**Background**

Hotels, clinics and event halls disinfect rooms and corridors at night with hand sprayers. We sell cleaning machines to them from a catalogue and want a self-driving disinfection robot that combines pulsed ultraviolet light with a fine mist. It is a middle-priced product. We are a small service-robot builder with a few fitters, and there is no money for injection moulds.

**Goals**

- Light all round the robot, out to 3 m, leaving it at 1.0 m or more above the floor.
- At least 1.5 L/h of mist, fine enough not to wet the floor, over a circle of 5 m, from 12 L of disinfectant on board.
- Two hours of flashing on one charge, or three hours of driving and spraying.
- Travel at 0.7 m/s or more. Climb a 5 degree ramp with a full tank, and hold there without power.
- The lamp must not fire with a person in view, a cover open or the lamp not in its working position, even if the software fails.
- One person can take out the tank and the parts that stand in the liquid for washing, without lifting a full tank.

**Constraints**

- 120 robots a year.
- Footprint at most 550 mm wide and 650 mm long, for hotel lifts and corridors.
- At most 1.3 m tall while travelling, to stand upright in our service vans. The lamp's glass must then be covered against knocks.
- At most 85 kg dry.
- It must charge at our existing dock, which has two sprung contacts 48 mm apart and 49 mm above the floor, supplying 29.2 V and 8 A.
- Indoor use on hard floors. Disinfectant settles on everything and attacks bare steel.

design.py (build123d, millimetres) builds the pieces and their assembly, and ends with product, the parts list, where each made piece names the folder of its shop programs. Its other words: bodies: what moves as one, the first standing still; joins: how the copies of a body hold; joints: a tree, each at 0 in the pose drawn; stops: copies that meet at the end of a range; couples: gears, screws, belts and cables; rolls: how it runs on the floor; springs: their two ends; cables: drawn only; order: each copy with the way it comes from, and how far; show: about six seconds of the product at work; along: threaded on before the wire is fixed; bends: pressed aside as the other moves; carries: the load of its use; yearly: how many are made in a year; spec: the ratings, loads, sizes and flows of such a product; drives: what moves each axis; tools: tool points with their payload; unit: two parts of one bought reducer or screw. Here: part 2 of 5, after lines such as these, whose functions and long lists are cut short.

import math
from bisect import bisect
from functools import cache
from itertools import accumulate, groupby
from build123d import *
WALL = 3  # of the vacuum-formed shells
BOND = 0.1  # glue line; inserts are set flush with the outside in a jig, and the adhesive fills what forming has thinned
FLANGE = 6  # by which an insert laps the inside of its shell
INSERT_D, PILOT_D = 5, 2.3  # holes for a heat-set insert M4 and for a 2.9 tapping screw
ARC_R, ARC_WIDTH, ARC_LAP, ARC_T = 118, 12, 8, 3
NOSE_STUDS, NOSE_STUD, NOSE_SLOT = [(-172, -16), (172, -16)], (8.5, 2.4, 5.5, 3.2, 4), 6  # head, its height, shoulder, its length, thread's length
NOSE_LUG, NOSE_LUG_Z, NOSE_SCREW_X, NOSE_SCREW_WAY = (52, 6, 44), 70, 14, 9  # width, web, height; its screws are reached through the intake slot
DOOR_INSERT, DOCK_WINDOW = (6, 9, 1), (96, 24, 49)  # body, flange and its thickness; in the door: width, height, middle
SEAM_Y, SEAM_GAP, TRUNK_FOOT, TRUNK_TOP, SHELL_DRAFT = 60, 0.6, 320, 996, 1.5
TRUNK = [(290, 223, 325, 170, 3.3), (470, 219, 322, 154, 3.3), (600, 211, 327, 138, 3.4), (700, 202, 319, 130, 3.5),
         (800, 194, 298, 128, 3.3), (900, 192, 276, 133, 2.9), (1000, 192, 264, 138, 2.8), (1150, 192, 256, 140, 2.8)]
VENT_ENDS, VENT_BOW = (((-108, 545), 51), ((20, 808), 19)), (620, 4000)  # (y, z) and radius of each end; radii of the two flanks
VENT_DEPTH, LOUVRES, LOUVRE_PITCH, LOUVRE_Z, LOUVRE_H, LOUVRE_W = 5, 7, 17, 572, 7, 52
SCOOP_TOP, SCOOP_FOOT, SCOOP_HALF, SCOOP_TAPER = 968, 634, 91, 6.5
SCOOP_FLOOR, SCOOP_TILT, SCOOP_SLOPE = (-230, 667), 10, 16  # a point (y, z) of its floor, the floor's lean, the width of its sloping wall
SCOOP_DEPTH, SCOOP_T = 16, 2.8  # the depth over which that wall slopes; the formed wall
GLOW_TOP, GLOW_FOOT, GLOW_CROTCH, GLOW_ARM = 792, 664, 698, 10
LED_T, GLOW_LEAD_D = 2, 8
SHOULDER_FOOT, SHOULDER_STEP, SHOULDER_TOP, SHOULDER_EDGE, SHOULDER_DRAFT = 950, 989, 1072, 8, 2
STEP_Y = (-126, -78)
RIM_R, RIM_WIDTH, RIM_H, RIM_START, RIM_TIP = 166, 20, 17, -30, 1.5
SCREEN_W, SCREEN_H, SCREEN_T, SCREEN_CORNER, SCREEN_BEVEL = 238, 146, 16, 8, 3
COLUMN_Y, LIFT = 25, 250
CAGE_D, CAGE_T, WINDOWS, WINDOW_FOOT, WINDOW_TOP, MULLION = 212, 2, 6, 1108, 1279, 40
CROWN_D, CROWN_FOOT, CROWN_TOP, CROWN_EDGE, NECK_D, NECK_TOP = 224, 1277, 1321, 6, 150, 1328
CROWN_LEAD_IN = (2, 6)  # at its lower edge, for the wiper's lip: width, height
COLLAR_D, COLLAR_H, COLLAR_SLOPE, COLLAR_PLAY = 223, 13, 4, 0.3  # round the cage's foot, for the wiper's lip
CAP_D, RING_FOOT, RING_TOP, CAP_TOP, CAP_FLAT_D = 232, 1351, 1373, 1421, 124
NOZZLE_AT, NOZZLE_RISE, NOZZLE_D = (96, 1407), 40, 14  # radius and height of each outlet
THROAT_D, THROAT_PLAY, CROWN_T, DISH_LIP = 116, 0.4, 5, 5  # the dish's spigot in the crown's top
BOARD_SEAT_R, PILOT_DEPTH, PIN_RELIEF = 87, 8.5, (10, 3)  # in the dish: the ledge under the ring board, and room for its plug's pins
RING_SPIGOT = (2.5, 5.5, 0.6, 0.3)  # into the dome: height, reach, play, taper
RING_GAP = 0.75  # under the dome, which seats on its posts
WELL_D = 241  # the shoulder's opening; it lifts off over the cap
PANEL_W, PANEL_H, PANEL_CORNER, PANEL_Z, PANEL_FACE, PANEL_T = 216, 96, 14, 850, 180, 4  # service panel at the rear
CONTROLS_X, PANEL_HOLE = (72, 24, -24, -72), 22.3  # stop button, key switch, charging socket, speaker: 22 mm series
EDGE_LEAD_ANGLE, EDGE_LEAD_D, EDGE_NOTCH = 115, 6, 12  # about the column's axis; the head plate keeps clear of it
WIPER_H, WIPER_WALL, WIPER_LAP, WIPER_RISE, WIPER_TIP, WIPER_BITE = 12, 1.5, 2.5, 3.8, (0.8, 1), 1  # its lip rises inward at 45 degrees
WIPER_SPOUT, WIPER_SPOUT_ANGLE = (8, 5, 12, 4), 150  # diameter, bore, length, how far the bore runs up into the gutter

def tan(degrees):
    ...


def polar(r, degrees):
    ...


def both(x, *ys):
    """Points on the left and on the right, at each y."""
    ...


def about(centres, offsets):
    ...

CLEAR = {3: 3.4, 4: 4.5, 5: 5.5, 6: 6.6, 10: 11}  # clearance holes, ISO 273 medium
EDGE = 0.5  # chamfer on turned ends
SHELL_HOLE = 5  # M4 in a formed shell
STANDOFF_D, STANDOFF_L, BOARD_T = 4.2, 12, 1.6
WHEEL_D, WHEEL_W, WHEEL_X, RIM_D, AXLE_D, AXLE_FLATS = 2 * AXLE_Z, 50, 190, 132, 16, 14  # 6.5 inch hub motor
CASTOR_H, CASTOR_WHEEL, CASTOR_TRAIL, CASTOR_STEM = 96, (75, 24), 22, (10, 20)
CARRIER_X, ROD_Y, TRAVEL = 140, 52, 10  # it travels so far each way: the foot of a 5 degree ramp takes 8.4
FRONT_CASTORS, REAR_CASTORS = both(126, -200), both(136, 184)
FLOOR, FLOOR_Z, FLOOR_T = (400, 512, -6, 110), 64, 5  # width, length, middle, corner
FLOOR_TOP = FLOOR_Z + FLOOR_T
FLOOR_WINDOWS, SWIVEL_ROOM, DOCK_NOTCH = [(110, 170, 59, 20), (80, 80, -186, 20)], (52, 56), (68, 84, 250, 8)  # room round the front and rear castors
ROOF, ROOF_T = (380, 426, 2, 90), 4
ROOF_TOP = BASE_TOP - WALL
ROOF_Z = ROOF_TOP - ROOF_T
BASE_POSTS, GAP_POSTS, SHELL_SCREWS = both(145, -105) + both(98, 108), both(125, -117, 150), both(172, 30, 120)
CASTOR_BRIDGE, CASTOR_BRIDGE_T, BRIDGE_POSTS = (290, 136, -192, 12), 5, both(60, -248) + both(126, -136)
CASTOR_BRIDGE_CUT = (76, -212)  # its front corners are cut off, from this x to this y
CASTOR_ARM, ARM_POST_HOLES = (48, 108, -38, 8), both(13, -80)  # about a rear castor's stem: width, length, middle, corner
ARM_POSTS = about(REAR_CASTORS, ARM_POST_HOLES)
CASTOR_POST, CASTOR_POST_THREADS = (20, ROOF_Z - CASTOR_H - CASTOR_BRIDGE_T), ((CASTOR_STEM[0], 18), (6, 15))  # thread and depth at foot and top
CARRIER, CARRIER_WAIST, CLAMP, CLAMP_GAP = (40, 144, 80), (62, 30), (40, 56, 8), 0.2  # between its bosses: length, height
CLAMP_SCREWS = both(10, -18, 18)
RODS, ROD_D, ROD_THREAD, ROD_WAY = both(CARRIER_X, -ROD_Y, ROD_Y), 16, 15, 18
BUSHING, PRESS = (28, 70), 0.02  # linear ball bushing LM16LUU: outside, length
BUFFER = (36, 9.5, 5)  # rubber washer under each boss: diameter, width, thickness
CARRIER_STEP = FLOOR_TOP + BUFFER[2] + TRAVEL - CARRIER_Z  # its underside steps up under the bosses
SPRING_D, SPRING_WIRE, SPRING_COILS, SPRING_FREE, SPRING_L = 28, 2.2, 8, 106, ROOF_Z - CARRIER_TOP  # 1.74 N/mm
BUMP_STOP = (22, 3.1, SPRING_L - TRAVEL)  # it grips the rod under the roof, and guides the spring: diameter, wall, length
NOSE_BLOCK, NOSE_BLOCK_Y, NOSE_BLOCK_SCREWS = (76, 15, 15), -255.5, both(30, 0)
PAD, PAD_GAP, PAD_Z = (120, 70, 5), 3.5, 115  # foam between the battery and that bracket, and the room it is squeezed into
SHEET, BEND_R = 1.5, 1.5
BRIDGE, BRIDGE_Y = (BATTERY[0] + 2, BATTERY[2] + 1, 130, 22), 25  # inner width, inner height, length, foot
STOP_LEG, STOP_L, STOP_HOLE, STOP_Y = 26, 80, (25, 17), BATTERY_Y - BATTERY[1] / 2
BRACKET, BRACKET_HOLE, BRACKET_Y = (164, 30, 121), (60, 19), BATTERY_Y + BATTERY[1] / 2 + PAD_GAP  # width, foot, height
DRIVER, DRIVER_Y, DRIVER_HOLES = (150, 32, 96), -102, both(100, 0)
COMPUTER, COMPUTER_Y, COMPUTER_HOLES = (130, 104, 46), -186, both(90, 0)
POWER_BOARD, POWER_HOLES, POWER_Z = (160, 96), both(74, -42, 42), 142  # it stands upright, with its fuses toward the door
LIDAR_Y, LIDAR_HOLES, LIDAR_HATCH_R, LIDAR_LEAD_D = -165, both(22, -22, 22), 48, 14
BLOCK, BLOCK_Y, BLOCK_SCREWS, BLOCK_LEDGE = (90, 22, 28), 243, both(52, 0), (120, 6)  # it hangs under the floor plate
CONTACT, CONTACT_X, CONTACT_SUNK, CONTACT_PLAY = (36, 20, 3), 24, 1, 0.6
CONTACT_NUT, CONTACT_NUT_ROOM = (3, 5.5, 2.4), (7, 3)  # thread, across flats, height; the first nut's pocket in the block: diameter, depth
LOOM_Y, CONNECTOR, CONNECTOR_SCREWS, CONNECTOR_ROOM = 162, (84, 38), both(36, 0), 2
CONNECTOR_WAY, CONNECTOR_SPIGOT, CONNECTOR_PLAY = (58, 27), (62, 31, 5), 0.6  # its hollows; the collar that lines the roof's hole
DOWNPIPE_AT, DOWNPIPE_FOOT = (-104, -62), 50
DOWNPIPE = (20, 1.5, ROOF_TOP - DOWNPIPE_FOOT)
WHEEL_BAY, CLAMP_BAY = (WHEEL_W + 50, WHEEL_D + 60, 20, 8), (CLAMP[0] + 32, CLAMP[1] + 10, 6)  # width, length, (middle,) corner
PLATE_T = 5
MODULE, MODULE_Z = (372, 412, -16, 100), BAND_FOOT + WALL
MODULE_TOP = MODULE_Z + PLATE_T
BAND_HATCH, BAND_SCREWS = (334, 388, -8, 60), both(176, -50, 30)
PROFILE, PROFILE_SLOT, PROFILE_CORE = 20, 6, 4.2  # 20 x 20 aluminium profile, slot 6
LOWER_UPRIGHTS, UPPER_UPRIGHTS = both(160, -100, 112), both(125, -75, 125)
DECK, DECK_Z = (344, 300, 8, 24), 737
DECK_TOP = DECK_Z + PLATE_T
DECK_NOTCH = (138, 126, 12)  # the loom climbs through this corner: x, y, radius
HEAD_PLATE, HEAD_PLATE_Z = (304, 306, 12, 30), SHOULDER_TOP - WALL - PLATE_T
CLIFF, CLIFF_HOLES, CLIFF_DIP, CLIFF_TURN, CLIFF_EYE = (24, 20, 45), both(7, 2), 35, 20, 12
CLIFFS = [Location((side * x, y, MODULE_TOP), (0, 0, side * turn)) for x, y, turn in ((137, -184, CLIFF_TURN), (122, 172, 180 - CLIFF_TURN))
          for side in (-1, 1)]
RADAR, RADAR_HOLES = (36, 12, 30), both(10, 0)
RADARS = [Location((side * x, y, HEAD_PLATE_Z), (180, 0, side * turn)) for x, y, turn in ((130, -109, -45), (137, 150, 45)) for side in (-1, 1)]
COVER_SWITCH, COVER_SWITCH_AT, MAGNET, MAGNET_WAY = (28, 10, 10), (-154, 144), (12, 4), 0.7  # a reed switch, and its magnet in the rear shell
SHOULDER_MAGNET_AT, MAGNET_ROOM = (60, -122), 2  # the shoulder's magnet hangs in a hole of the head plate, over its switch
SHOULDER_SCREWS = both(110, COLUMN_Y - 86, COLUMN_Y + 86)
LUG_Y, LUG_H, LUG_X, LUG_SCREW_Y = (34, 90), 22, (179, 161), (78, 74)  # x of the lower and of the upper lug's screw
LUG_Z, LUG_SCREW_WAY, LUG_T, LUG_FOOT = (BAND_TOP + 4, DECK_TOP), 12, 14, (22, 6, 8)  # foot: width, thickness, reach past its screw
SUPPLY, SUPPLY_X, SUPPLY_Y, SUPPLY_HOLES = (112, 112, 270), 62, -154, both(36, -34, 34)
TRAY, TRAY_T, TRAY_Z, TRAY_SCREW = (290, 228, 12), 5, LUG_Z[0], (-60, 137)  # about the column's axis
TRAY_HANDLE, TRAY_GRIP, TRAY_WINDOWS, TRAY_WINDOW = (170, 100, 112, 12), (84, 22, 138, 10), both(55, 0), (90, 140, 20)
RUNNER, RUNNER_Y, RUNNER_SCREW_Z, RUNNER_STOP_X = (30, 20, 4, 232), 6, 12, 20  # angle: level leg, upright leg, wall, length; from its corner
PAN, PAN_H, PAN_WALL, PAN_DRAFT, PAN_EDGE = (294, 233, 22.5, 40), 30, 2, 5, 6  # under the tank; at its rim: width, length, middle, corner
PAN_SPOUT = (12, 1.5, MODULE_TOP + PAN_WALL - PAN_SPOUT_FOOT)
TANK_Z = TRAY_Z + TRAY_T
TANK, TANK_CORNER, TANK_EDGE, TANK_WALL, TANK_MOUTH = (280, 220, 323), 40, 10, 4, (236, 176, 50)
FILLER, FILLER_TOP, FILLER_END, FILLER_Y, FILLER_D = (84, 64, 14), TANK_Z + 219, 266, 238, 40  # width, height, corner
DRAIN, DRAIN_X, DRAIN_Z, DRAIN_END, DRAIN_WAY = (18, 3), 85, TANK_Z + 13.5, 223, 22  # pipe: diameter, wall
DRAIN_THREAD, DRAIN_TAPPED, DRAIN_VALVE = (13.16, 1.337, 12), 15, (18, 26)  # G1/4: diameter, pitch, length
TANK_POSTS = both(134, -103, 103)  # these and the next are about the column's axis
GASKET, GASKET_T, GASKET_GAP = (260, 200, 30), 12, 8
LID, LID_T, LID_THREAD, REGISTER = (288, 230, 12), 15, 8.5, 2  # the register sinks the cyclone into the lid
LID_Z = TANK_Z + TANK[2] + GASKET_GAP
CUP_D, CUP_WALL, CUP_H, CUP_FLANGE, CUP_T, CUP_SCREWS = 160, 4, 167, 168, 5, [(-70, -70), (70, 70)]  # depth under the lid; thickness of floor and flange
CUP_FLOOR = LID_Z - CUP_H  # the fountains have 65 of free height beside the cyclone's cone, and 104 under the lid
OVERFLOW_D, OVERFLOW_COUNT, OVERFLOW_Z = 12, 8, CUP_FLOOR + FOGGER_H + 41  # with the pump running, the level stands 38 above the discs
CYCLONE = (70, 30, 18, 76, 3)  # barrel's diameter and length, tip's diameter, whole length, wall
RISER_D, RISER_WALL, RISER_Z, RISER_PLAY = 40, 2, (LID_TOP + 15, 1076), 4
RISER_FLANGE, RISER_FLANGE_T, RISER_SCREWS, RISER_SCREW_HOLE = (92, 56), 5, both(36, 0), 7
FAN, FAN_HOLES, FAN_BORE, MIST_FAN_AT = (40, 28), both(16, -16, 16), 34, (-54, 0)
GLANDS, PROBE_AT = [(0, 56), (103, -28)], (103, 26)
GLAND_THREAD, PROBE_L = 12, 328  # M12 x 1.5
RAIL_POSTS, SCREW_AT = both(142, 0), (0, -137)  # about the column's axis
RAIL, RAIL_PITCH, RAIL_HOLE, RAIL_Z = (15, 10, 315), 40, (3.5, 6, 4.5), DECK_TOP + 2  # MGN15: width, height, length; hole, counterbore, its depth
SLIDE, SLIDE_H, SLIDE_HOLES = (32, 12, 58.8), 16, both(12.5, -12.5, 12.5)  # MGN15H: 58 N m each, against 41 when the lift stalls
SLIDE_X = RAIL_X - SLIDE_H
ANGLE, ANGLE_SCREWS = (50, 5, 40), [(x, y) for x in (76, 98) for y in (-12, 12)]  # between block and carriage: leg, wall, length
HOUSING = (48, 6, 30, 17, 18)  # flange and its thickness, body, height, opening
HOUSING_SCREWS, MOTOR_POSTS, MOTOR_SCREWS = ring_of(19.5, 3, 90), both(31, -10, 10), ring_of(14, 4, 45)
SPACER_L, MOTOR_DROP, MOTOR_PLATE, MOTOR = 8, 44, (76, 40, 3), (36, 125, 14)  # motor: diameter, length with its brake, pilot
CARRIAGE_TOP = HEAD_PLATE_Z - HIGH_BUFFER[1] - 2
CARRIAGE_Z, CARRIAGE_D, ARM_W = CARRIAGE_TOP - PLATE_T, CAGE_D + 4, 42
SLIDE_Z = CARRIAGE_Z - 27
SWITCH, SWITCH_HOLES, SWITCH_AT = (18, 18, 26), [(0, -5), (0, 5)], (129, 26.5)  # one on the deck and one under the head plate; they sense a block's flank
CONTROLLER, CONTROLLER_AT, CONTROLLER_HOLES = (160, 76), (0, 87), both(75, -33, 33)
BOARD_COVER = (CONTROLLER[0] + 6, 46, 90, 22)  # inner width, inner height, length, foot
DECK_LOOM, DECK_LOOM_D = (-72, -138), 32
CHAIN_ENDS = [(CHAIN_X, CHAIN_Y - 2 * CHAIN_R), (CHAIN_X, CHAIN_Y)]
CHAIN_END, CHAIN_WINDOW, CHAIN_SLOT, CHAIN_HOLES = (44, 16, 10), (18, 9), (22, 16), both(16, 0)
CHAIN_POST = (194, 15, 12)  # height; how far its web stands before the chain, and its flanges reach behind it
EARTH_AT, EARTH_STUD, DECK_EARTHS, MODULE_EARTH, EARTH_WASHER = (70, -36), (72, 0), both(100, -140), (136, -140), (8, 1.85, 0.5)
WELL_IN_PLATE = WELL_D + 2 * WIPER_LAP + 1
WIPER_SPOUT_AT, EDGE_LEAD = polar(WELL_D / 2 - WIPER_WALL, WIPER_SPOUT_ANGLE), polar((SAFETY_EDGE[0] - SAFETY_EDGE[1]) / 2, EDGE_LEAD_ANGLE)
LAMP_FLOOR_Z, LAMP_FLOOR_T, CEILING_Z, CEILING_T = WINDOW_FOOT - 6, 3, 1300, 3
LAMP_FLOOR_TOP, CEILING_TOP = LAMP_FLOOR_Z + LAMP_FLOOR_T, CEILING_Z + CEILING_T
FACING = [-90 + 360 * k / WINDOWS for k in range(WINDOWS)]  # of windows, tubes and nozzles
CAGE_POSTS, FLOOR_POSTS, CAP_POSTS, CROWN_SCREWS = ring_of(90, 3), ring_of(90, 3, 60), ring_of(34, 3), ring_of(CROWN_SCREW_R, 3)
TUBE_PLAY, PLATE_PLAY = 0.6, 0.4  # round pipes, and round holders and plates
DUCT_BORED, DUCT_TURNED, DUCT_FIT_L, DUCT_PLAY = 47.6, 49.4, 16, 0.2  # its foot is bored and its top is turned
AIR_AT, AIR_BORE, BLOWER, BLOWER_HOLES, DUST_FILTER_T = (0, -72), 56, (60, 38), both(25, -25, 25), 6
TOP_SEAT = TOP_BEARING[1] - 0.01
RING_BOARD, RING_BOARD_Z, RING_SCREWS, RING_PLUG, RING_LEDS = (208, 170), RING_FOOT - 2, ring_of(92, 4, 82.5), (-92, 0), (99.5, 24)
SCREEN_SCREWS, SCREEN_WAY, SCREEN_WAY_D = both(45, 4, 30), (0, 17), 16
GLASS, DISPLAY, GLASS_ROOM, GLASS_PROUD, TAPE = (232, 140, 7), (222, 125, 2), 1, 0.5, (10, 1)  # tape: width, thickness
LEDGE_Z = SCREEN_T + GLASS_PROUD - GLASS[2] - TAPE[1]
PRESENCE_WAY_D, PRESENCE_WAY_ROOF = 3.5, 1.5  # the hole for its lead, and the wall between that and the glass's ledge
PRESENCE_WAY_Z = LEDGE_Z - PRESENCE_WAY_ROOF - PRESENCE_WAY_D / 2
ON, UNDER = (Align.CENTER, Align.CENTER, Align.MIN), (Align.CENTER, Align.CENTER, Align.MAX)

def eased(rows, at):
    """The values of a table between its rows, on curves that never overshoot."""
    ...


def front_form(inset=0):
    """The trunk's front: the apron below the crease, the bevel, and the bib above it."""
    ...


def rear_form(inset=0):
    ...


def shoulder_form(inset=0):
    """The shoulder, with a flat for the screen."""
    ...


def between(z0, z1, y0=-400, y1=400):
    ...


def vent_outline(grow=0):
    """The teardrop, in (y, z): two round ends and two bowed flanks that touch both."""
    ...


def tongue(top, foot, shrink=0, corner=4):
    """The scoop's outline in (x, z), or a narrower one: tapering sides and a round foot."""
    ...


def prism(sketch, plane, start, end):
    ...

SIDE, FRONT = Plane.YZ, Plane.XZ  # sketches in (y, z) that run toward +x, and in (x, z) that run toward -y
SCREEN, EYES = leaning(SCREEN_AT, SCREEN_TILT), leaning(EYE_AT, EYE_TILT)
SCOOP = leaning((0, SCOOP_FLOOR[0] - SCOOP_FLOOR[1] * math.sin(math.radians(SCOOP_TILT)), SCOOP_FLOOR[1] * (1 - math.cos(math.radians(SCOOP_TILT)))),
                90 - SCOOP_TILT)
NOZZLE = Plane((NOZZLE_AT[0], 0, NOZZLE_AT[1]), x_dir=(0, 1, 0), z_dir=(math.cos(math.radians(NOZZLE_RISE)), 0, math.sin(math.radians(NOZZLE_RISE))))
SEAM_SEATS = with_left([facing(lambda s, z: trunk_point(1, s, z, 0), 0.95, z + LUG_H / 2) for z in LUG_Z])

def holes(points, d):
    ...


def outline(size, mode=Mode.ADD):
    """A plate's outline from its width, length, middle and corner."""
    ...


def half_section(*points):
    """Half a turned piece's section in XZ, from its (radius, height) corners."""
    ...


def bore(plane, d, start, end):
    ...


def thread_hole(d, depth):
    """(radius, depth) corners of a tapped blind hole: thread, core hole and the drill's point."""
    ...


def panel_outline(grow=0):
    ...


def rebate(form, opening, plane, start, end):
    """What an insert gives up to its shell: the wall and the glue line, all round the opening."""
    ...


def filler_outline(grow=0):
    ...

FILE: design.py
@cache
def make_right_vent():
    (y0, z0), (y1, z1) = (at for at, _ in VENT_ENDS)
    with BuildPart() as vent:
        add(prism(vent_outline(FLANGE), SIDE, 150, 260) & front_form())
        add(front_form(WALL + VENT_DEPTH - 2), mode=Mode.SUBTRACT)
        add(rebate(front_form, vent_outline, SIDE, 140, 270), mode=Mode.SUBTRACT)
        with BuildSketch(SIDE.offset(140)):
            with Locations(*((y0 - 4 + (z - z0) * (y1 - y0) / (z1 - z0), z)
                             for z in range(LOUVRE_Z, LOUVRE_Z + LOUVRES * LOUVRE_PITCH, LOUVRE_PITCH))):
                SlotOverall(LOUVRE_W, LOUVRE_H)
        extrude(amount=130, mode=Mode.SUBTRACT)
    return vent.part


def make_left_vent():
    return mirrored(make_right_vent())


def glow_outline(shrink=0):
    """The U of the chest light."""
    outer, inner = SCOOP_SLOPE + 3 + shrink, SCOOP_SLOPE + 3 + GLOW_ARM - shrink
    with BuildSketch(mode=Mode.PRIVATE) as sketch:
        add(tongue(GLOW_TOP - shrink, GLOW_FOOT + shrink, outer, 2))
        add(tongue(GLOW_TOP + 20, GLOW_CROTCH - shrink, inner), mode=Mode.SUBTRACT)
    return sketch.sketch


def scoop_form(inset=0):
    """The inside of the chest with the scoop sunk into it, or what lies so far behind that. The scoop runs out at the top."""
    side = SCOOP_SLOPE - inset * tan(math.degrees(math.atan2(SCOOP_DEPTH, SCOOP_SLOPE)) / 2)
    rings = [SCOOP.offset(k * SCOOP_DEPTH - inset) * tongue(TRUNK_TOP + 40, SCOOP_FOOT + side - k * SCOOP_SLOPE, side - k * SCOOP_SLOPE).face()
             for k in (0, 3)]
    return front_form(WALL + BOND + inset) - loft(rings, ruled=True, mode=Mode.PRIVATE)


SCOOP_TRIM = Solid.make_box(2 * (SCOOP_HALF + FLANGE), 200, SCOOP_TOP - SCOOP_FOOT + 2 * FLANGE,
                            Plane((-SCOOP_HALF - FLANGE, -300, SCOOP_FOOT - FLANGE)))
GLOW_SEAT = SCOOP.shift_origin(SCOOP.from_local_coords((0, (GLOW_FOOT + GLOW_CROTCH) / 2)))


def make_scoop():
    """A formed tray, bonded behind the opening in the chest."""
    with BuildPart() as scoop:
        add(scoop_form() & SCOOP_TRIM)
        add(scoop_form(SCOOP_T), mode=Mode.SUBTRACT)
        add(bore(GLOW_SEAT, GLOW_LEAD_D, -2 * SCOOP_T, 1), mode=Mode.SUBTRACT)
    return scoop.part


def make_chest_light():
    with BuildPart() as light:
        extrude(glow_outline(), ARC_T, dir=(0, 0, 1))
    return light.part


def step_line():
    """The shoulder's lower edge in (y, z), from front to rear."""
    return [(STEP_Y[0], SHOULDER_FOOT), (STEP_Y[1], SHOULDER_STEP), (300, SHOULDER_STEP)]


def make_shoulder():
    with BuildPart() as shoulder:
        add(shoulder_form() & between(SHOULDER_FOOT, CAP_TOP))
        add(shoulder_form(WALL), mode=Mode.SUBTRACT)
        with BuildSketch(SIDE):
            Polygon((STEP_Y[0], SHOULDER_FOOT - 9), (300, SHOULDER_FOOT - 9), *step_line()[::-1], align=None)
        extrude(amount=300, both=True, mode=Mode.SUBTRACT)
        with BuildSketch(Plane.XY.offset(SHOULDER_TOP)):
            with Locations((0, COLUMN_Y)):
                Circle(WELL_D / 2)
            with Locations(*SHOULDER_SCREWS):
                Circle(SHELL_HOLE / 2)
            with Locations(*axial([EDGE_LEAD])):
                Circle(EDGE_LEAD_D / 2)
        extrude(amount=2 * WALL, both=True, mode=Mode.SUBTRACT)
        with BuildSketch(SCREEN.offset(-SCREEN_T)):
            with Locations(*SCREEN_SCREWS):
                Circle(CLEAR[4] / 2)
            with Locations(SCREEN_WAY):
                Circle(SCREEN_WAY_D / 2)
        extrude(amount=2 * WALL, both=True, mode=Mode.SUBTRACT)
    return shoulder.part


def wiper_section():
    """(radius, height) round the groove for the shoulder, the gutter's floor, the lip, and up the inside."""
    r, w, lip, (tip, land) = WELL_D / 2, WIPER_WALL, CROWN_D / 2 - WIPER_BITE, WIPER_TIP
    top, under, lap = WIPER_H - w, WIPER_H - w - WALL, r + WIPER_LAP
    return [(lap, WIPER_H), (lap, top), (r, top), (r, under), (lap, under), (lap, under - w), (r, under - w), (r, 0), (lip + WIPER_RISE, 0),
            (lip, WIPER_RISE), (lip, WIPER_RISE + land), (lip + tip, WIPER_RISE + land), (lip + tip + WIPER_RISE + land - w, w), (r - w, w),
            (r - w, WIPER_H)]


def make_wiper():
    """It sits in the shoulder like a grommet. Its lip seals on the crown when the head is down, and on the collar when it is up; behind the
    lip a gutter gathers the drips, and a hose takes them to the drip pan."""
    d, way, length, reach = WIPER_SPOUT
    with BuildPart() as wiper:
        with Locations((*WIPER_SPOUT_AT, -length)):
            Cylinder(d / 2, length + WIPER_H - WALL - 2 * WIPER_WALL, align=ON)
        with Locations((0, 0, WIPER_WALL)):
            Cylinder(WELL_D / 2 - WIPER_WALL, WIPER_H, align=ON, mode=Mode.SUBTRACT)
        revolve(half_section(*wiper_section()), Axis.Z)
        with Locations((*WIPER_SPOUT_AT, -length)):
            Cylinder(way / 2, length + reach, align=ON, mode=Mode.SUBTRACT)
    return wiper.part


COLLAR_BORE = CAGE_D + COLLAR_PLAY
COLLAR_OUTSIDE = [(COLLAR_D / 2 - COLLAR_SLOPE, COLLAR_H), (COLLAR_D / 2, COLLAR_H - COLLAR_SLOPE), (COLLAR_D / 2, 0)]


def make_cage_collar():
    """It is bedded on the cage in sealant, and sheds its drips into the wiper."""
    with BuildPart() as collar:
        revolve(half_section(*COLLAR_OUTSIDE, (COLLAR_BORE / 2, 0), (COLLAR_BORE / 2, COLLAR_H)), Axis.Z)
    return collar.part


def make_shoulder_rim():
    """The raised horseshoe behind the column; it rises toward the rear."""
    with BuildPart() as rim:
        with BuildSketch():
            Circle(RIM_R)
            Circle(RIM_R - RIM_WIDTH, mode=Mode.SUBTRACT)
        extrude(amount=RIM_H + 2)
        with BuildSketch(SIDE):
            Polygon((RIM_START, 0), (RIM_R + 1, 0), (RIM_R + 1, RIM_H), (RIM_R / 2, RIM_H), (RIM_START, RIM_TIP), align=None)
        extrude(amount=RIM_R + 1, both=True, mode=Mode.INTERSECT)
    return rim.part


def make_screen_housing():
    with BuildPart() as housing:
        with BuildSketch():
            RectangleRounded(SCREEN_W, SCREEN_H, SCREEN_CORNER)
        extrude(amount=SCREEN_T)
        chamfer(housing.edges().group_by(Axis.Z)[0], SCREEN_BEVEL)
        with BuildSketch(Plane.XY.offset(LEDGE_Z)):
            RectangleRounded(GLASS[0] + 2 * GLASS_ROOM, GLASS[1] + 2 * GLASS_ROOM, 6)
        extrude(amount=SCREEN_T, mode=Mode.SUBTRACT)
        with BuildSketch(Plane.XY.offset(WALL)):
            RectangleRounded(GLASS[0] - 2 * TAPE[0], GLASS[1] - 2 * TAPE[0], 5)
            holes(SCREEN_SCREWS, 12)
        extrude(amount=SCREEN_T, mode=Mode.SUBTRACT)
        with Locations(*((x, y, SCREEN_T) for x, y in SCREEN_SCREWS)):
            Hole(INSERT_D / 2)
        with Locations((*SCREEN_WAY, SCREEN_T)):
            Hole(SCREEN_WAY_D / 2)
        add(bore(FRONT.shift_origin((0, 0, PRESENCE_WAY_Z)), PRESENCE_WAY_D, 0, SCREEN_H), mode=Mode.SUBTRACT)
    return housing.part


def make_screen_tape():
    with BuildPart() as tape:
        with BuildSketch():
            RectangleRounded(*GLASS[:2], 5)
            RectangleRounded(GLASS[0] - 2 * TAPE[0], GLASS[1] - 2 * TAPE[0], 5, mode=Mode.SUBTRACT)
        extrude(amount=TAPE[1])
    return tape.part


def make_service_panel():
    with BuildPart() as panel:
        add(prism(panel_outline(FLANGE), FRONT, -230, PANEL_T - PANEL_FACE) & rear_form())
        add(rebate(rear_form, panel_outline, FRONT, -240, PANEL_T + 2 - PANEL_FACE), mode=Mode.SUBTRACT)
        add(prism(panel_outline(-4), FRONT, -240, -PANEL_FACE), mode=Mode.SUBTRACT)
        with BuildSketch(FRONT.offset(-PANEL_FACE)):
            with Locations(*((x, PANEL_Z) for x in CONTROLS_X)):
                Circle(PANEL_HOLE / 2)
        extrude(amount=2 * PANEL_T, mode=Mode.SUBTRACT)
    return panel.part


def seam_lug(level):
    """Bonded into the front shell at the seam and screwed down to the frame; the rear shell is screwed to its tail."""
    x, z = LUG_X[level], LUG_Z[level]
    with BuildPart() as lug:
        for height in (z, z + LUG_H):
            half = eased(TRUNK, height)[0] - WALL - BOND - 0.05
            with BuildSketch(Plane.XY.offset(height)):
                Polygon((half - LUG_T, LUG_Y[0]), (half - (SEAM_Y - LUG_Y[0]) * tan(SHELL_DRAFT) - 0.05, LUG_Y[0]), (half, SEAM_Y),
                        (half - (LUG_Y[1] - SEAM_Y) * tan(SHELL_DRAFT) - 0.1, LUG_Y[1]), (half - LUG_T, LUG_Y[1]), align=None)
        loft(ruled=True)
        width, t, past = LUG_FOOT
        reach = eased(TRUNK, z)[0] - 10 - (x - past)
        with Locations((x - past + reach / 2, LUG_SCREW_Y[level], z)):
            Box(reach, width, t, align=ON)
        with Locations((x, LUG_SCREW_Y[level], z + t)):
            Hole(CLEAR[5] / 2)
        add(bore(SEAM_SEATS[2 + level], INSERT_D, -WALL - LUG_T - 2, 0), mode=Mode.SUBTRACT)
    return lug.part


def mirrored(part):
    with BuildPart() as other:
        add(part)
        mirror(about=Plane.YZ, mode=Mode.REPLACE)
    return other.part


def make_lower_right_lug():
    return seam_lug(0)


def make_upper_right_lug():
    return seam_lug(1)


def make_lower_left_lug():
    return mirrored(seam_lug(0))


def make_upper_left_lug():
    return mirrored(seam_lug(1))


CROWN_H, SKIRT_R = CROWN_TOP - CROWN_FOOT, CROWN_D / 2 - WALL
CROWN_INSIDE = [(SKIRT_R, 0), (SKIRT_R, CROWN_H - 2 * CROWN_T), (SKIRT_R - CROWN_T, CROWN_H - CROWN_T), (THROAT_D / 2, CROWN_H - CROWN_T),
                (THROAT_D / 2, CROWN_H - EDGE), (THROAT_D / 2 + EDGE, CROWN_H)]
CROWN_SKIRT = [(CROWN_D / 2 - CROWN_LEAD_IN[0], 0), (CROWN_D / 2, CROWN_LEAD_IN[1])]


def make_crown():
    """The column's top ring; lowered, it stands flush in the shoulder, in the wiper's lip."""
    with BuildPart() as crown:
        revolve(half_section(*CROWN_INSIDE, (CROWN_D / 2, CROWN_H), *CROWN_SKIRT[::-1]), Axis.Z)
        fillet(crown.edges().filter_by(GeomType.CIRCLE).group_by(Axis.Z)[-1].sort_by(SortBy.RADIUS)[-1], CROWN_EDGE)
        with Locations(*((x, y, CROWN_H) for x, y in CROWN_SCREWS)):
            Hole(CLEAR[4] / 2, 2 * CROWN_T)
    return crown.part


DISH_H, DISH_LEDGE, DISH_NECK, DISH_SPIGOT = RING_FOOT - CROWN_TOP, RING_BOARD_Z - CROWN_TOP, NECK_TOP - CROWN_TOP, THROAT_D / 2 - THROAT_PLAY
DISH_OUTSIDE = [(DISH_SPIGOT, -WALL), (DISH_SPIGOT, 0), (NECK_D / 2, 0), (NECK_D / 2, DISH_NECK), (CAP_D / 2, DISH_LEDGE), (CAP_D / 2, DISH_H)]
DISH_INSIDE = [(CAP_D / 2 - DISH_LIP, DISH_H), (CAP_D / 2 - DISH_LIP, DISH_LEDGE), (BOARD_SEAT_R, DISH_LEDGE), (NECK_D / 2 - WALL, DISH_NECK + WALL),
               (NECK_D / 2 - WALL, WALL), (DISH_SPIGOT - WALL, WALL), (DISH_SPIGOT - WALL, -WALL)]


def make_cap_dish():
    with BuildPart() as dish:
        revolve(half_section(*DISH_OUTSIDE, *DISH_INSIDE), Axis.Z)
        with Locations(*((x, y, DISH_LEDGE) for x, y in RING_SCREWS)):
            Hole(PILOT_D / 2, PILOT_DEPTH)
        with Locations((*RING_PLUG, DISH_LEDGE)):
            Hole(PIN_RELIEF[0] / 2, PIN_RELIEF[1])
        with Locations(*((x, y, WALL) for x, y in CROWN_SCREWS)):
            Hole(CLEAR[4] / 2, 2 * WALL)
    return dish.part


def make_cap_light_ring():
    r, height = CAP_D / 2, RING_TOP - RING_FOOT - RING_GAP
    rise, reach, play, taper = RING_SPIGOT
    with BuildPart() as ring:
        revolve(half_section((r - WALL, 0), (r, 0), (r, height), (r - WALL - play, height), (r - WALL - play - taper, height + rise),
                             (r - reach, height + rise),
                             (r - reach, height - 2), (r - WALL, height - 6)), Axis.Z)
    return ring.part


DOME_H = CAP_TOP - RING_TOP
DOME_BEND = (((CAP_D - CAP_FLAT_D) / 2) ** 2 + DOME_H ** 2) / (2 * DOME_H)


def dome_form(inset=0):
    """Flat on top, and a round shoulder down to the light ring; it runs on below the rim."""
    flat, height, bend = CAP_FLAT_D / 2, DOME_H, DOME_BEND
    end = math.acos(1 - height / bend)
    on = [(flat + (bend - inset) * math.sin(a), height - bend + (bend - inset) * math.cos(a)) for a in (0, end / 2, end)]
    foot = (on[2][0] + (12 + inset) * math.cos(end), on[2][1] - (12 + inset) * math.sin(end))
    with BuildPart(mode=Mode.PRIVATE) as form:
        with BuildSketch(FRONT):
            with BuildLine():
                ThreePointArc(*on)
                Polyline(on[2], foot, (0, foot[1]), (0, on[0][1]), on[0])
            make_face()
        revolve(axis=Axis.Z)
    return form.part


def nozzle_seats(z, plane=NOZZLE):
    """A plane across each nozzle's mouth, for a piece whose origin is at height z on the column's axis."""
    return [Plane(Pos(0, 0, -z) * Rot(0, 0, angle) * plane.location) for angle in FACING]


def under_dome(depth):
    """The plane that lies so far under the dome's inside, where a nozzle's axis passes."""
    centre = Vector(CAP_FLAT_D / 2, 0, CAP_TOP - DOME_BEND)
    start = NOZZLE.origin - centre
    run = start.dot(NOZZLE.z_dir)
    point = start + NOZZLE.z_dir * (math.sqrt(run ** 2 - start.length ** 2 + (DOME_BEND - WALL - depth) ** 2) - run)
    return Plane(centre + point, x_dir=NOZZLE.x_dir, z_dir=point)


def make_cap_dome():
    with BuildPart() as dome:
        add(dome_form() & between(0, CAP_TOP))
        add(dome_form(WALL), mode=Mode.SUBTRACT)
        add([bore(seat, NOZZLE_D - 2, -9, 6) for seat in nozzle_seats(RING_TOP)], mode=Mode.SUBTRACT)
        with Locations(*((x, y, DOME_H) for x, y in CAP_POSTS)):
            Hole(CLEAR[4] / 2, 2 * WALL)
    return dome.part


# ---------------------------------------------------------------- posts: diameter, length, thread, its depth
POSTS = {
    "Base post": (16, ROOF_Z - FLOOR_TOP, 6, 15),
    "Gap post": (20, MODULE_Z - ROOF_TOP, 6, 15),
    "Bridge post": (16, CASTOR_H - FLOOR_TOP, 6, 13),
    "Tank post": (12, LID_Z - TANK_Z, 5, 15),
    "Lug post": (12, LUG_Z[0] - MODULE_TOP, 5, 13),
    "Motor post": (10, MOTOR_DROP, 4, 11),
    "Cage post": (10, CEILING_Z - CARRIAGE_TOP, 4, 11),
    "Floor post": (10, LAMP_FLOOR_Z - CARRIAGE_TOP, 4, 11),
    "Cap post": (10, CAP_TOP - WALL - CEILING_TOP, 4, 11),
}


def post(d, length, thread, depth):
    hole, r = thread_hole(thread, depth), d / 2
    if length < 2 * hole[-1][1] + 2:
        hole = hole[:3]  # the core hole runs through
    with BuildPart() as part:
        revolve(half_section(*hole[::-1], (r - EDGE, 0), (r, EDGE), (r, length - EDGE), (r - EDGE, length), *((x, length - z) for x, z in hole)),
                Axis.Z)
    return part.part


def make_base_post():
    return post(*POSTS["Base post"])


def make_gap_post():
    return post(*POSTS["Gap post"])


def make_bridge_post():
    return post(*POSTS["Bridge post"])


def make_castor_post():
    """A rear castor's stem is screwed into its foot, and it carries the roof."""
    (d, length), (foot, top) = CASTOR_POST, (thread_hole(*thread) for thread in CASTOR_POST_THREADS)
    r = d / 2
    with BuildPart() as part:
        revolve(half_section(*foot[::-1], (r - EDGE, 0), (r, EDGE), (r, length - EDGE), (r - EDGE, length), *((x, length - z) for x, z in top)), Axis.Z)
    return part.part


def make_tank_post():
    return post(*POSTS["Tank post"])


def make_lug_post():
    return post(*POSTS["Lug post"])


def make_motor_post():
    return post(*POSTS["Motor post"])


def make_cage_post():
    return post(*POSTS["Cage post"])


def make_floor_post():
    return post(*POSTS["Floor post"])


def make_cap_post():
    return post(*POSTS["Cap post"])


# ---------------------------------------------------------------- chassis
def hat_feet(size):
    return both(size[0] / 2 + size[3] - 7, -size[2] / 2 + 14, size[2] / 2 - 14)


HOLDER_SCREWS = about([(0, BRIDGE_Y)], hat_feet(BRIDGE)) + both(STOP_HOLE[0], STOP_Y - STOP_HOLE[1])
BRACKET_SCREWS, DRIVER_SCREWS = both(BRACKET_HOLE[0], BRACKET_Y + BRACKET_HOLE[1]), about([(0, DRIVER_Y)], DRIVER_HOLES)
COMPUTER_SCREWS, NOSE_BLOCK_FEET = about([(0, COMPUTER_Y)], COMPUTER_HOLES), about([(0, NOSE_BLOCK_Y)], NOSE_BLOCK_SCREWS)
FLOOR_SCREWS, ROOF_SCREWS = BASE_POSTS + BRIDGE_POSTS + ARM_POSTS + RODS, BASE_POSTS + RODS + REAR_CASTORS
SOCKET_SCREWS = about([(0, LOOM_Y)], CONNECTOR_SCREWS)


def corner_cut(x, y, r):
    """Takes a plate's corner away, from (x, y) outward."""
    with Locations((x + math.copysign(100, x), y + math.copysign(100, y))):
        RectangleRounded(200, 200, r, mode=Mode.SUBTRACT)


def make_floor_plate():
    with BuildPart() as plate:
        with BuildSketch():
            outline(FLOOR)
            with Locations(*both(WHEEL_X + 20, WHEEL_BAY[2])):
                RectangleRounded(*WHEEL_BAY[:2], WHEEL_BAY[3], mode=Mode.SUBTRACT)
            with Locations(*both(CARRIER_X + 10, 0)):
                RectangleRounded(*CLAMP_BAY, mode=Mode.SUBTRACT)
            for castors, r in zip((FRONT_CASTORS, REAR_CASTORS), SWIVEL_ROOM):
                for x, y in castors:
                    corner_cut(x - math.copysign(r, x), y - math.copysign(r, y), r)
            for opening in (*FLOOR_WINDOWS, DOCK_NOTCH):
                outline(opening, Mode.SUBTRACT)
            holes(FLOOR_SCREWS, CLEAR[6])
            holes(BRACKET_SCREWS + DRIVER_SCREWS, 5)
            holes(NOSE_BLOCK_FEET, CLEAR[4])
            holes([DOWNPIPE_AT], DOWNPIPE[0] + 2 * TUBE_PLAY)
            holes(HOLDER_SCREWS + about([(0, BLOCK_Y)], BLOCK_SCREWS), 4)
        extrude(amount=FLOOR_T)
    return plate.part


def make_castor_bridge():
    """It carries the front castors and the computer."""
    (width, length, middle, corner), (x, y) = CASTOR_BRIDGE, CASTOR_BRIDGE_CUT
    half = [(x, middle - length / 2), (width / 2, y), (width / 2, middle + length / 2)]
    with BuildPart() as plate:
        with BuildSketch() as plan:
            Polygon(*half, *((-u, v) for u, v in half[::-1]), align=None)
            fillet(plan.vertices(), corner)
            holes(FRONT_CASTORS, CLEAR[10])
            holes(BRIDGE_POSTS, CLEAR[6])
            holes(COMPUTER_SCREWS, 5)
        extrude(amount=CASTOR_BRIDGE_T)
    return plate.part


def make_castor_arm():
    """It steadies a rear castor from the floor plate."""
    with BuildPart() as arm:
        with BuildSketch():
            outline(CASTOR_ARM)
            holes([(0, 0)], CLEAR[10])
            holes(ARM_POST_HOLES, CLEAR[6])
        extrude(amount=CASTOR_BRIDGE_T)
    return arm.part


NOSE_SEATS = [Plane((x, -NOSE_BLOCK[1] / 2, z), z_dir=(0, -1, 0)) for x, z in both(NOSE_SCREW_X, NOSE_BLOCK[2] / 2)]

def make_nose_block():
    with BuildPart() as block:
        Box(*NOSE_BLOCK, align=ON)
        with Locations(*NOSE_SEATS, *((x, y, NOSE_BLOCK[2]) for x, y in NOSE_BLOCK_SCREWS)):
            Hole(4 / 2)
    return block.part


def make_downpipe():
    return tube(*DOWNPIPE)


def make_roof_plate():
    with BuildPart() as plate:
        with BuildSketch():
            outline(ROOF)
            with Locations((0, LOOM_Y)):
                RectangleRounded(*(side + CONNECTOR_PLAY for side in CONNECTOR_SPIGOT[:2]), 4, mode=Mode.SUBTRACT)
            holes(SOCKET_SCREWS, CLEAR[4])
            holes([DOWNPIPE_AT], DOWNPIPE[0] + PLATE_PLAY)
            holes(ROOF_SCREWS + GAP_POSTS, CLEAR[6])
            holes(about([(0, LIDAR_Y)], LIDAR_HOLES), CLEAR[3])
            holes([(0, LIDAR_Y)], LIDAR_LEAD_D)
            holes(SHELL_SCREWS + NOSE_STUDS, 4)
        extrude(amount=ROOF_T)
    return plate.part


CLAMP_THREAD, AXLE_SLOT = 14, (AXLE_D + 0.2, AXLE_FLATS - CLAMP_GAP)


def blind_thread(d, depth):
    """A tapped hole that runs up from z = 0."""
    return Solid.revolve(half_section((0, 0), *thread_hole(d, depth)), 360, Axis.Z)


def make_wheel_carrier():
    """The drive axle is clamped under its waist. Each boss takes a ball bushing from below, and a spring stands on it."""
    width, length, height = CARRIER
    with BuildPart() as carrier:
        Box(*CARRIER, align=ON)
        Box(width, *AXLE_SLOT, align=ON, mode=Mode.SUBTRACT)
        with Locations((0, 0, CARRIER_WAIST[1])):
            Box(width, CARRIER_WAIST[0], height, align=ON, mode=Mode.SUBTRACT)
        for way in (-1, 1):
            with Locations((0, way * (CARRIER_WAIST[0] + length) / 2)):
                Box(width, length, CARRIER_STEP, align=ON, mode=Mode.SUBTRACT)
            with Locations(Location((0, way * ROD_Y, CARRIER_STEP), (180, 0, 0))):
                CounterBoreHole(ROD_WAY / 2, BUSHING[0] / 2, BUSHING[1])
        with Locations(*CLAMP_SCREWS):
            add(blind_thread(6, CLAMP_THREAD), mode=Mode.SUBTRACT)
    return carrier.part


def make_wheel_spring():
    return tube(SPRING_D, SPRING_WIRE, SPRING_L)


def make_wheel_buffer():
    return tube(*BUFFER)


def make_bump_stop():
    return tube(*BUMP_STOP)


def make_axle_clamp():
    with BuildPart() as clamp:
        with BuildSketch():
            RectangleRounded(*CLAMP[:2], 5)
            holes(CLAMP_SCREWS, CLEAR[6])
        extrude(amount=CLAMP[2])
    return clamp.part


def tube(d, wall, length):
    with BuildPart() as part:
        with BuildSketch():
            Circle(d / 2)
            Circle(d / 2 - wall, mode=Mode.SUBTRACT)
        extrude(amount=length)
    return part.part


def folded(corners, t, radius):
    """A bent strip's section in XY: the corners of its middle line, its thickness and its inner radius."""
    with BuildSketch(mode=Mode.PRIVATE) as strip:
        with BuildLine():
            FilletPolyline(*corners, radius=radius + t / 2)
        trace(line_width=t)
    return strip.sketch


def hat_corners(size):
    x, z, foot = size[0] / 2 + SHEET / 2, size[1] + SHEET / 2, size[0] / 2 + size[3]
    return [(-foot, SHEET / 2), (-x, SHEET / 2), (-x, z), (x, z), (x, SHEET / 2), (foot, SHEET / 2)]


def hat(size):
    with BuildPart() as part:
        add(prism(folded(hat_corners(size), SHEET, BEND_R), FRONT, -size[2] / 2, size[2] / 2))
        with Locations(*((x, y, SHEET) for x, y in hat_feet(size))):
            Hole(CLEAR[4] / 2, 2 * SHEET)
    return part.part


def make_battery_bridge():
    return hat(BRIDGE)


def make_board_cover():
    """A roof over the trunk board; its leads leave by the open ends."""
    return hat(BOARD_COVER)


def make_battery_pad():
    with BuildPart() as pad:
        with BuildSketch():
            RectangleRounded(*PAD[:2], 5)
        extrude(amount=PAD[2])
    return pad.part


BRACKET_CORNERS = [(SHEET / 2, BRACKET[2]), (SHEET / 2, SHEET / 2), (BRACKET[1], SHEET / 2)]
BRACKET_STANDOFFS = about([(0, POWER_Z - FLOOR_TOP)], POWER_HOLES)


def make_board_bracket():
    """It carries the power board, and presses the battery against its stop."""
    with BuildPart() as bracket:
        add(prism(folded(BRACKET_CORNERS, SHEET, BEND_R), SIDE, -BRACKET[0] / 2, BRACKET[0] / 2))
        with Locations(*((x, y, SHEET) for x, y in both(*BRACKET_HOLE))):
            Hole(CLEAR[5] / 2, 2 * SHEET)
        with BuildSketch(FRONT):
            with Locations(*BRACKET_STANDOFFS):
                Circle(STANDOFF_D / 2)
        extrude(amount=-SHEET, mode=Mode.SUBTRACT)
    return bracket.part


STOP_CORNERS = [(SHEET / 2, STOP_LEG), (SHEET / 2, SHEET / 2), (STOP_LEG, SHEET / 2)]


def make_battery_stop():
    with BuildPart() as stop:
        add(prism(folded(STOP_CORNERS, SHEET, BEND_R), SIDE, -STOP_L / 2, STOP_L / 2))
        with Locations(*((x, y, SHEET) for x, y in both(*STOP_HOLE))):
            Hole(CLEAR[4] / 2, 2 * SHEET)
    return stop.part


CONTACT_Z = FLOOR_Z - DOCK_WINDOW[2]


def make_contact_block():
    with BuildPart() as block:
        Box(BLOCK_LEDGE[0], BLOCK[1], BLOCK_LEDGE[1], align=ON)
        Box(*BLOCK, align=ON)
        with Locations(*((x, y, BLOCK_LEDGE[1]) for x, y in BLOCK_SCREWS)):
            Hole(CLEAR[4] / 2)
        with BuildSketch(FRONT.offset(-BLOCK[1] / 2)):
            with Locations(*both(CONTACT_X, CONTACT_Z)):
                Rectangle(CONTACT[0] + CONTACT_PLAY, CONTACT[1] + CONTACT_PLAY)
        extrude(amount=CONTACT_SUNK, mode=Mode.SUBTRACT)
        with BuildSketch(FRONT.offset(CONTACT_SUNK - BLOCK[1] / 2)):
            with Locations(*both(CONTACT_X, CONTACT_Z)):
                Circle(CONTACT_NUT_ROOM[0] / 2)
        extrude(amount=CONTACT_NUT_ROOM[1], mode=Mode.SUBTRACT)
        with BuildSketch(FRONT):
            with Locations(*both(CONTACT_X, CONTACT_Z)):
                Circle(CLEAR[3] / 2)
        extrude(amount=BLOCK[1], both=True, mode=Mode.SUBTRACT)
    return block.part


def make_charging_contact():
    with BuildPart() as contact:
        with BuildSketch():
            RectangleRounded(*CONTACT[:2], 2)
        extrude(amount=CONTACT[2])
        with Locations((0, 0, CONTACT[2])):
            CounterSinkHole(CLEAR[3] / 2, 3.4, counter_sink_angle=90)
    return contact.part


def bare_board(size, screws):
    with BuildPart() as board:
        with BuildSketch():
            Rectangle(*size)
            holes(screws, 3.2)
        extrude(amount=BOARD_T)
    return board.part


def make_power_board():
    return bare_board(POWER_BOARD, POWER_HOLES)


def make_trunk_board():
    return bare_board(CONTROLLER, CONTROLLER_HOLES)


def make_ring_board():
    with BuildPart() as board:
        with BuildSketch():
            Circle(RING_BOARD[0] / 2)
            Circle(RING_BOARD[1] / 2, mode=Mode.SUBTRACT)
            holes(RING_SCREWS, 3.2)
        extrude(amount=BOARD_T)
    return board.part


# ---------------------------------------------------------------- trunk frame
def axial(points):
    """Points given about the column's axis, in the robot's plan."""
    return about([(0, COLUMN_Y)], points)


def plan_of(places, points):
    """Where the points of a part fall in the plan, for each of its places."""
    return [tuple(round(v, 2) for v in (place * Pos(point)).position)[:2] for place in places for point in points]


CLIFF_SCREWS, RADAR_SCREWS = plan_of(CLIFFS, CLIFF_HOLES), plan_of(RADARS, RADAR_HOLES)
SUPPLY_SCREWS, LUG_POSTS, DECK_LUGS = about(both(SUPPLY_X, SUPPLY_Y), SUPPLY_HOLES), both(LUG_X[0], LUG_SCREW_Y[0]), both(LUG_X[1], LUG_SCREW_Y[1])
PLATE_SCREWS = LOWER_UPRIGHTS + LUG_POSTS + axial([TRAY_SCREW]) + SUPPLY_SCREWS


def make_module_plate():
    with BuildPart() as plate:
        with BuildSketch():
            outline(MODULE)
            with Locations((0, LOOM_Y)):
                RectangleRounded(*(side + 2 * CONNECTOR_ROOM for side in CONNECTOR), 6, mode=Mode.SUBTRACT)
            holes(GAP_POSTS, CLEAR[6])
            holes(PLATE_SCREWS, CLEAR[5])
            holes(CLIFF_SCREWS, CLEAR[3])
            holes([DOWNPIPE_AT], PAN_SPOUT[0] + 2 * TUBE_PLAY)
            holes([*BAND_SCREWS, MODULE_EARTH], 4)
        extrude(amount=PLATE_T)
    return plate.part


def pan_form(inset=0):
    """The drip pan's outer form, or what lies so far inside it. It runs on above the rim."""
    width, length, middle, corner = PAN
    shrink = (PAN_H - inset) * tan(PAN_DRAFT) + inset
    with BuildPart(mode=Mode.PRIVATE) as form:
        with BuildSketch(Plane.XY.offset(inset)):
            outline((width - 2 * shrink, length - 2 * shrink, middle, corner - shrink))
        extrude(amount=PAN_H + 20, taper=-PAN_DRAFT)
        fillet(form.edges().group_by(Axis.Z)[0], PAN_EDGE - inset)
    return form.part


def make_drip_pan():
    """It catches what leaks from the tank, and what the wiper gathers."""
    with BuildPart() as pan:
        add(pan_form() & between(0, PAN_H))
        add(pan_form(PAN_WALL), mode=Mode.SUBTRACT)
        with Locations((*DOWNPIPE_AT, PAN_WALL)):
            Hole((PAN_SPOUT[0] + DUCT_PLAY) / 2, 2 * PAN_WALL)
    return pan.part


def make_pan_spout():
    return tube(*PAN_SPOUT)


RUNNER_SEATS = [Plane((RUNNER[2], y - RUNNER_Y, RUNNER_SCREW_Z), z_dir=(1, 0, 0)) for _, y in LOWER_UPRIGHTS[:2]]
RUNNER_STOP_Y = COLUMN_Y - TRAY[1] / 2 - 7 / 2  # the tray runs in against the head of a screw here
RUNNER_STOPS = [(RUNNER_STOP_X, way * (RUNNER_STOP_Y - RUNNER_Y)) for way in (1, -1)]  # one at each end, so that it fits either side


def make_tank_runner():
    """Its corner lies on the y axis. The tray slides on its level leg, and the upright one guides it."""
    leg, rise, wall, length = RUNNER
    with BuildPart() as runner:
        with BuildSketch(FRONT):
            Polygon((0, 0), (leg, 0), (leg, wall), (wall, wall), (wall, rise), (0, rise), align=None)
        extrude(amount=length / 2, both=True)
        with Locations(*RUNNER_SEATS):
            CounterSinkHole(CLEAR[4] / 2, 1.12 * 4, 2 * wall, counter_sink_angle=90)  # ISO 10642
        with Locations(*((x, y, wall) for x, y in RUNNER_STOPS)):
            Hole(4 / 2, 2 * wall)
    return runner.part


def profile_corners():
    """Outline of the slotted profile."""
    h, lip = PROFILE / 2, PROFILE_SLOT / 2
    side = [(h - 0.8, -h), (h, -h + 0.8), (h, -lip), (h - 1.8, -lip), (h - 1.8, -5.5), (h - 3.4, -5.5), (4, -2.9), (4, 2.9), (h - 3.4, 5.5),
            (h - 1.8, 5.5), (h - 1.8, lip), (h, lip)]
    return [(x * c - y * s, x * s + y * c) for c, s in ((1, 0), (0, 1), (-1, 0), (0, -1)) for x, y in side]


UPRIGHT_THREAD, LOWER_L, UPPER_L = 14, DECK_Z - MODULE_TOP, HEAD_PLATE_Z - DECK_TOP


def upright(length):
    with BuildPart() as part:
        with BuildSketch():
            Polygon(*profile_corners(), align=None)
            Circle(PROFILE_CORE / 2, mode=Mode.SUBTRACT)
        extrude(amount=length)
        with Locations((0, 0, 0), (0, 0, length - UPRIGHT_THREAD)):
            Cylinder(2.5, UPRIGHT_THREAD, align=ON, mode=Mode.SUBTRACT)
    return part.part


def make_lower_upright():
    return upright(LOWER_L)


def make_upper_upright():
    return upright(UPPER_L)


RAIL_SCREW_Z = [RAIL_Z + RAIL[2] / 2 + (k - 3.5) * RAIL_PITCH for k in range(8)]
RAIL_SEATS, RAIL_THREAD = [Plane((-PROFILE / 2, 0, z - DECK_TOP), z_dir=(-1, 0, 0)) for z in RAIL_SCREW_Z], 8
POST_ENDS, POST_THREAD = [Plane.YX, Plane.XY.offset(UPPER_L)], 13


def make_rail_post():
    """Square bar; a profile rail is screwed to its inner face."""
    with BuildPart() as part:
        Box(PROFILE, PROFILE, UPPER_L, align=ON)
        for seats, d, depth in ((POST_ENDS, 5, POST_THREAD), (RAIL_SEATS, 3, RAIL_THREAD)):
            with Locations(*(seat.reverse() for seat in seats)):
                add(blind_thread(d, depth), mode=Mode.SUBTRACT)
    return part.part


ANGLE_FOOT = [(SLIDE_X - x, y) for x, y in ANGLE_SCREWS]
ANGLE_WEB = [Plane((0, y, CARRIAGE_Z - SLIDE_Z + z), z_dir=(-1, 0, 0)) for y, z in SLIDE_HOLES]


def make_slide_angle():
    """Its corner lies on the y axis."""
    leg, wall, length = ANGLE
    with BuildPart() as angle:
        with BuildSketch(FRONT):
            Polygon((0, 0), (leg, 0), (leg, wall), (wall, wall), (wall, leg), (0, leg), align=None)
        extrude(amount=length / 2, both=True)
        with Locations(*((x, y, wall) for x, y in ANGLE_FOOT)):
            Hole(CLEAR[4] / 2, 2 * wall)
        add([bore(seat, CLEAR[3], -wall, 0) for seat in ANGLE_WEB], mode=Mode.SUBTRACT)
    return angle.part


CHAIN_CORNERS = [(CHAIN_POST[2], SHEET / 2), (-CHAIN_POST[1], SHEET / 2), (-CHAIN_POST[1], CHAIN_POST[0] - SHEET / 2),
                 (CHAIN_POST[2], CHAIN_POST[0] - SHEET / 2)]


def make_chain_post():
    with BuildPart() as part:
        add(prism(folded(CHAIN_CORNERS, SHEET, BEND_R), SIDE, -CHAIN_END[0] / 2, CHAIN_END[0] / 2))
        with BuildSketch():
            with Locations(*CHAIN_HOLES):
                Circle(CLEAR[4] / 2)
        extrude(amount=CHAIN_POST[0], mode=Mode.SUBTRACT)
        with BuildSketch(Plane.XY.offset(CHAIN_POST[0])):
            SlotOverall(*CHAIN_SLOT)
        extrude(amount=-SHEET, mode=Mode.SUBTRACT)
    return part.part


BLOWER_SCREWS, SWITCH_SCREWS = about([AIR_AT], BLOWER_HOLES), axial(about([SWITCH_AT], SWITCH_HOLES))
DECK_BRACKETS = axial(about([CONTROLLER_AT], hat_feet(BOARD_COVER)) + about(CHAIN_ENDS[:1], CHAIN_HOLES))
HEAD_PLATE_SCREWS = UPPER_UPRIGHTS + axial(RAIL_POSTS)


def make_lift_deck():
    with BuildPart() as deck:
        with BuildSketch():
            outline(DECK)
            corner_cut(*DECK_NOTCH)
            holes(axial([(0, 0)]), RISER_D + RISER_PLAY)
            holes(axial([DECK_LOOM]), DECK_LOOM_D)
            holes(axial([SCREW_AT]), HOUSING[4])
            holes(LOWER_UPRIGHTS + HEAD_PLATE_SCREWS, CLEAR[5])
            holes(axial(about([SCREW_AT], MOTOR_POSTS)), CLEAR[4])
            holes(axial(DECK_EARTHS) + DECK_BRACKETS, 4)
            holes(SWITCH_SCREWS, CLEAR[3])
            holes(axial(about([CONTROLLER_AT], CONTROLLER_HOLES)), STANDOFF_D)
            holes(axial(about([SCREW_AT], HOUSING_SCREWS)), 3)
            holes(DECK_LUGS + axial(RISER_SCREWS), 5)
        extrude(amount=PLATE_T)
    return deck.part


def make_head_plate():
    with BuildPart() as plate:
        with BuildSketch():
            outline(HEAD_PLATE)
            holes(axial([(0, 0)]), WELL_IN_PLATE)
            holes(axial([SCREW_AT]), TOP_SEAT)
            holes(SHOULDER_SCREWS, 4)
            holes([SHOULDER_MAGNET_AT], MAGNET[0] + MAGNET_ROOM)
            with Locations(*axial([polar(WELL_IN_PLATE / 2, EDGE_LEAD_ANGLE)])):
                SlotOverall(2 * EDGE_NOTCH, EDGE_NOTCH, rotation=EDGE_LEAD_ANGLE, mode=Mode.SUBTRACT)
        extrude(amount=PLATE_T)
        for points, d in ((HEAD_PLATE_SCREWS, 5), (SWITCH_SCREWS + RADAR_SCREWS, 3)):
            with Locations(*((x, y, PLATE_T) for x, y in points)):
                CounterSinkHole(CLEAR[d] / 2, 1.12 * d, counter_sink_angle=90)  # ISO 10642
    return plate.part


# ---------------------------------------------------------------- tank and mist unit
def make_tank_tray():
    with BuildPart() as tray:
        with BuildSketch():
            RectangleRounded(*TRAY)
            outline(TRAY_HANDLE)
            outline(TRAY_GRIP, Mode.SUBTRACT)
            with Locations(*TRAY_WINDOWS):
                RectangleRounded(*TRAY_WINDOW, mode=Mode.SUBTRACT)
            holes([TRAY_SCREW], CLEAR[6])
        extrude(amount=TRAY_T)
        with Locations(*(Location((x, y, 0), (180, 0, 0)) for x, y in TANK_POSTS)):
            CounterSinkHole(CLEAR[5] / 2, 1.12 * 5, counter_sink_angle=90)  # ISO 10642
    return tray.part


def tank_form(inset=0):
    with BuildPart(mode=Mode.PRIVATE) as form:
        with BuildSketch(Plane.XY.offset(inset)):
            RectangleRounded(TANK[0] - 2 * inset, TANK[1] - 2 * inset, TANK_CORNER - inset)
        extrude(amount=TANK[2] - 2 * inset)
        fillet(form.edges().group_by(Axis.Z)[0] + form.edges().group_by(Axis.Z)[-1], TANK_EDGE - inset)
        with BuildSketch(Plane((0, 0, -TANK_Z), x_dir=FRONT.x_dir, z_dir=FRONT.z_dir)):
            add(filler_outline(-inset))
        extrude(amount=COLUMN_Y + inset - FILLER_END)
        fillet(form.edges().group_by(Axis.Y)[-1], 6 - inset)
        flank = form.faces().filter_by(Plane.XZ).sort_by(Axis.Y)[-2]
        fillet(flank.inner_wires()[0].edges(), TANK_WALL + inset)
    return form.part


DRAIN_SEAT = Plane((DRAIN_X, TANK[1] / 2, DRAIN_Z - TANK_Z), z_dir=(0, 1, 0))


def make_tank():
    """12 litres to the filler's mouth; the level shows through its wall."""
    with BuildPart() as tank:
        add(tank_form())
        add(tank_form(TANK_WALL), mode=Mode.SUBTRACT)
        with BuildSketch(Plane.XY.offset(TANK[2])):
            RectangleRounded(*TANK_MOUTH)
        extrude(amount=-2 * TANK_WALL, mode=Mode.SUBTRACT)
        with Locations((0, FILLER_Y - COLUMN_Y, FILLER_TOP - TANK_Z)):
            Hole(FILLER_D / 2, 2 * TANK_WALL)
        add(bore(DRAIN_SEAT, DRAIN[0], -TANK_EDGE, 1), mode=Mode.SUBTRACT)
    return tank.part


DRAIN_PIPE = (*DRAIN, DRAIN_END - COLUMN_Y - TANK[1] / 2 + TANK_EDGE)


def make_drain_pipe():
    with BuildPart() as pipe:
        add(tube(*DRAIN_PIPE))
        Cylinder(DRAIN_THREAD[0] / 2, DRAIN_TAPPED, align=ON, mode=Mode.SUBTRACT)
    return pipe.part


def make_lid_gasket():
    with BuildPart() as gasket:
        with BuildSketch():
            RectangleRounded(*GASKET)
            RectangleRounded(*TANK_MOUTH, mode=Mode.SUBTRACT)
        extrude(amount=GASKET_T)
    return gasket.part


REGISTER_D = CYCLONE[0] + 0.3


def make_tank_lid():
    with BuildPart() as lid:
        with BuildSketch():
            RectangleRounded(*LID)
            holes([(0, 0)], RISER_D + PLATE_PLAY)
            holes([MIST_FAN_AT], FAN_BORE)
            holes([*GLANDS, PROBE_AT], GLAND_THREAD)
            holes(TANK_POSTS, CLEAR[5])
        extrude(amount=LID_T)
        Cylinder(REGISTER_D / 2, REGISTER, align=ON, mode=Mode.SUBTRACT)
        with Locations(*CUP_SCREWS):
            add(blind_thread(5, LID_THREAD), mode=Mode.SUBTRACT)
        with Locations(*(Location((x, y, LID_T), (180, 0, 0)) for x, y in about([MIST_FAN_AT], FAN_HOLES))):
            add(blind_thread(3, LID_THREAD), mode=Mode.SUBTRACT)
    return lid.part


CUP_PIPE = (CUP_D, CUP_WALL, CUP_H - CUP_T)
OVERFLOWS = [Plane((*polar(CUP_D / 2, angle), OVERFLOW_Z - CUP_FLOOR), z_dir=(*polar(1, angle), 0))
             for angle in ((k + 0.5) * 360 / OVERFLOW_COUNT for k in range(OVERFLOW_COUNT))]


def make_atomising_cup():
    """A length of pipe; its floor and its flange are welded on."""
    with BuildPart() as cup:
        add(tube(*CUP_PIPE))
        add([bore(seat, OVERFLOW_D, -9, 0) for seat in OVERFLOWS], mode=Mode.SUBTRACT)
    return cup.part
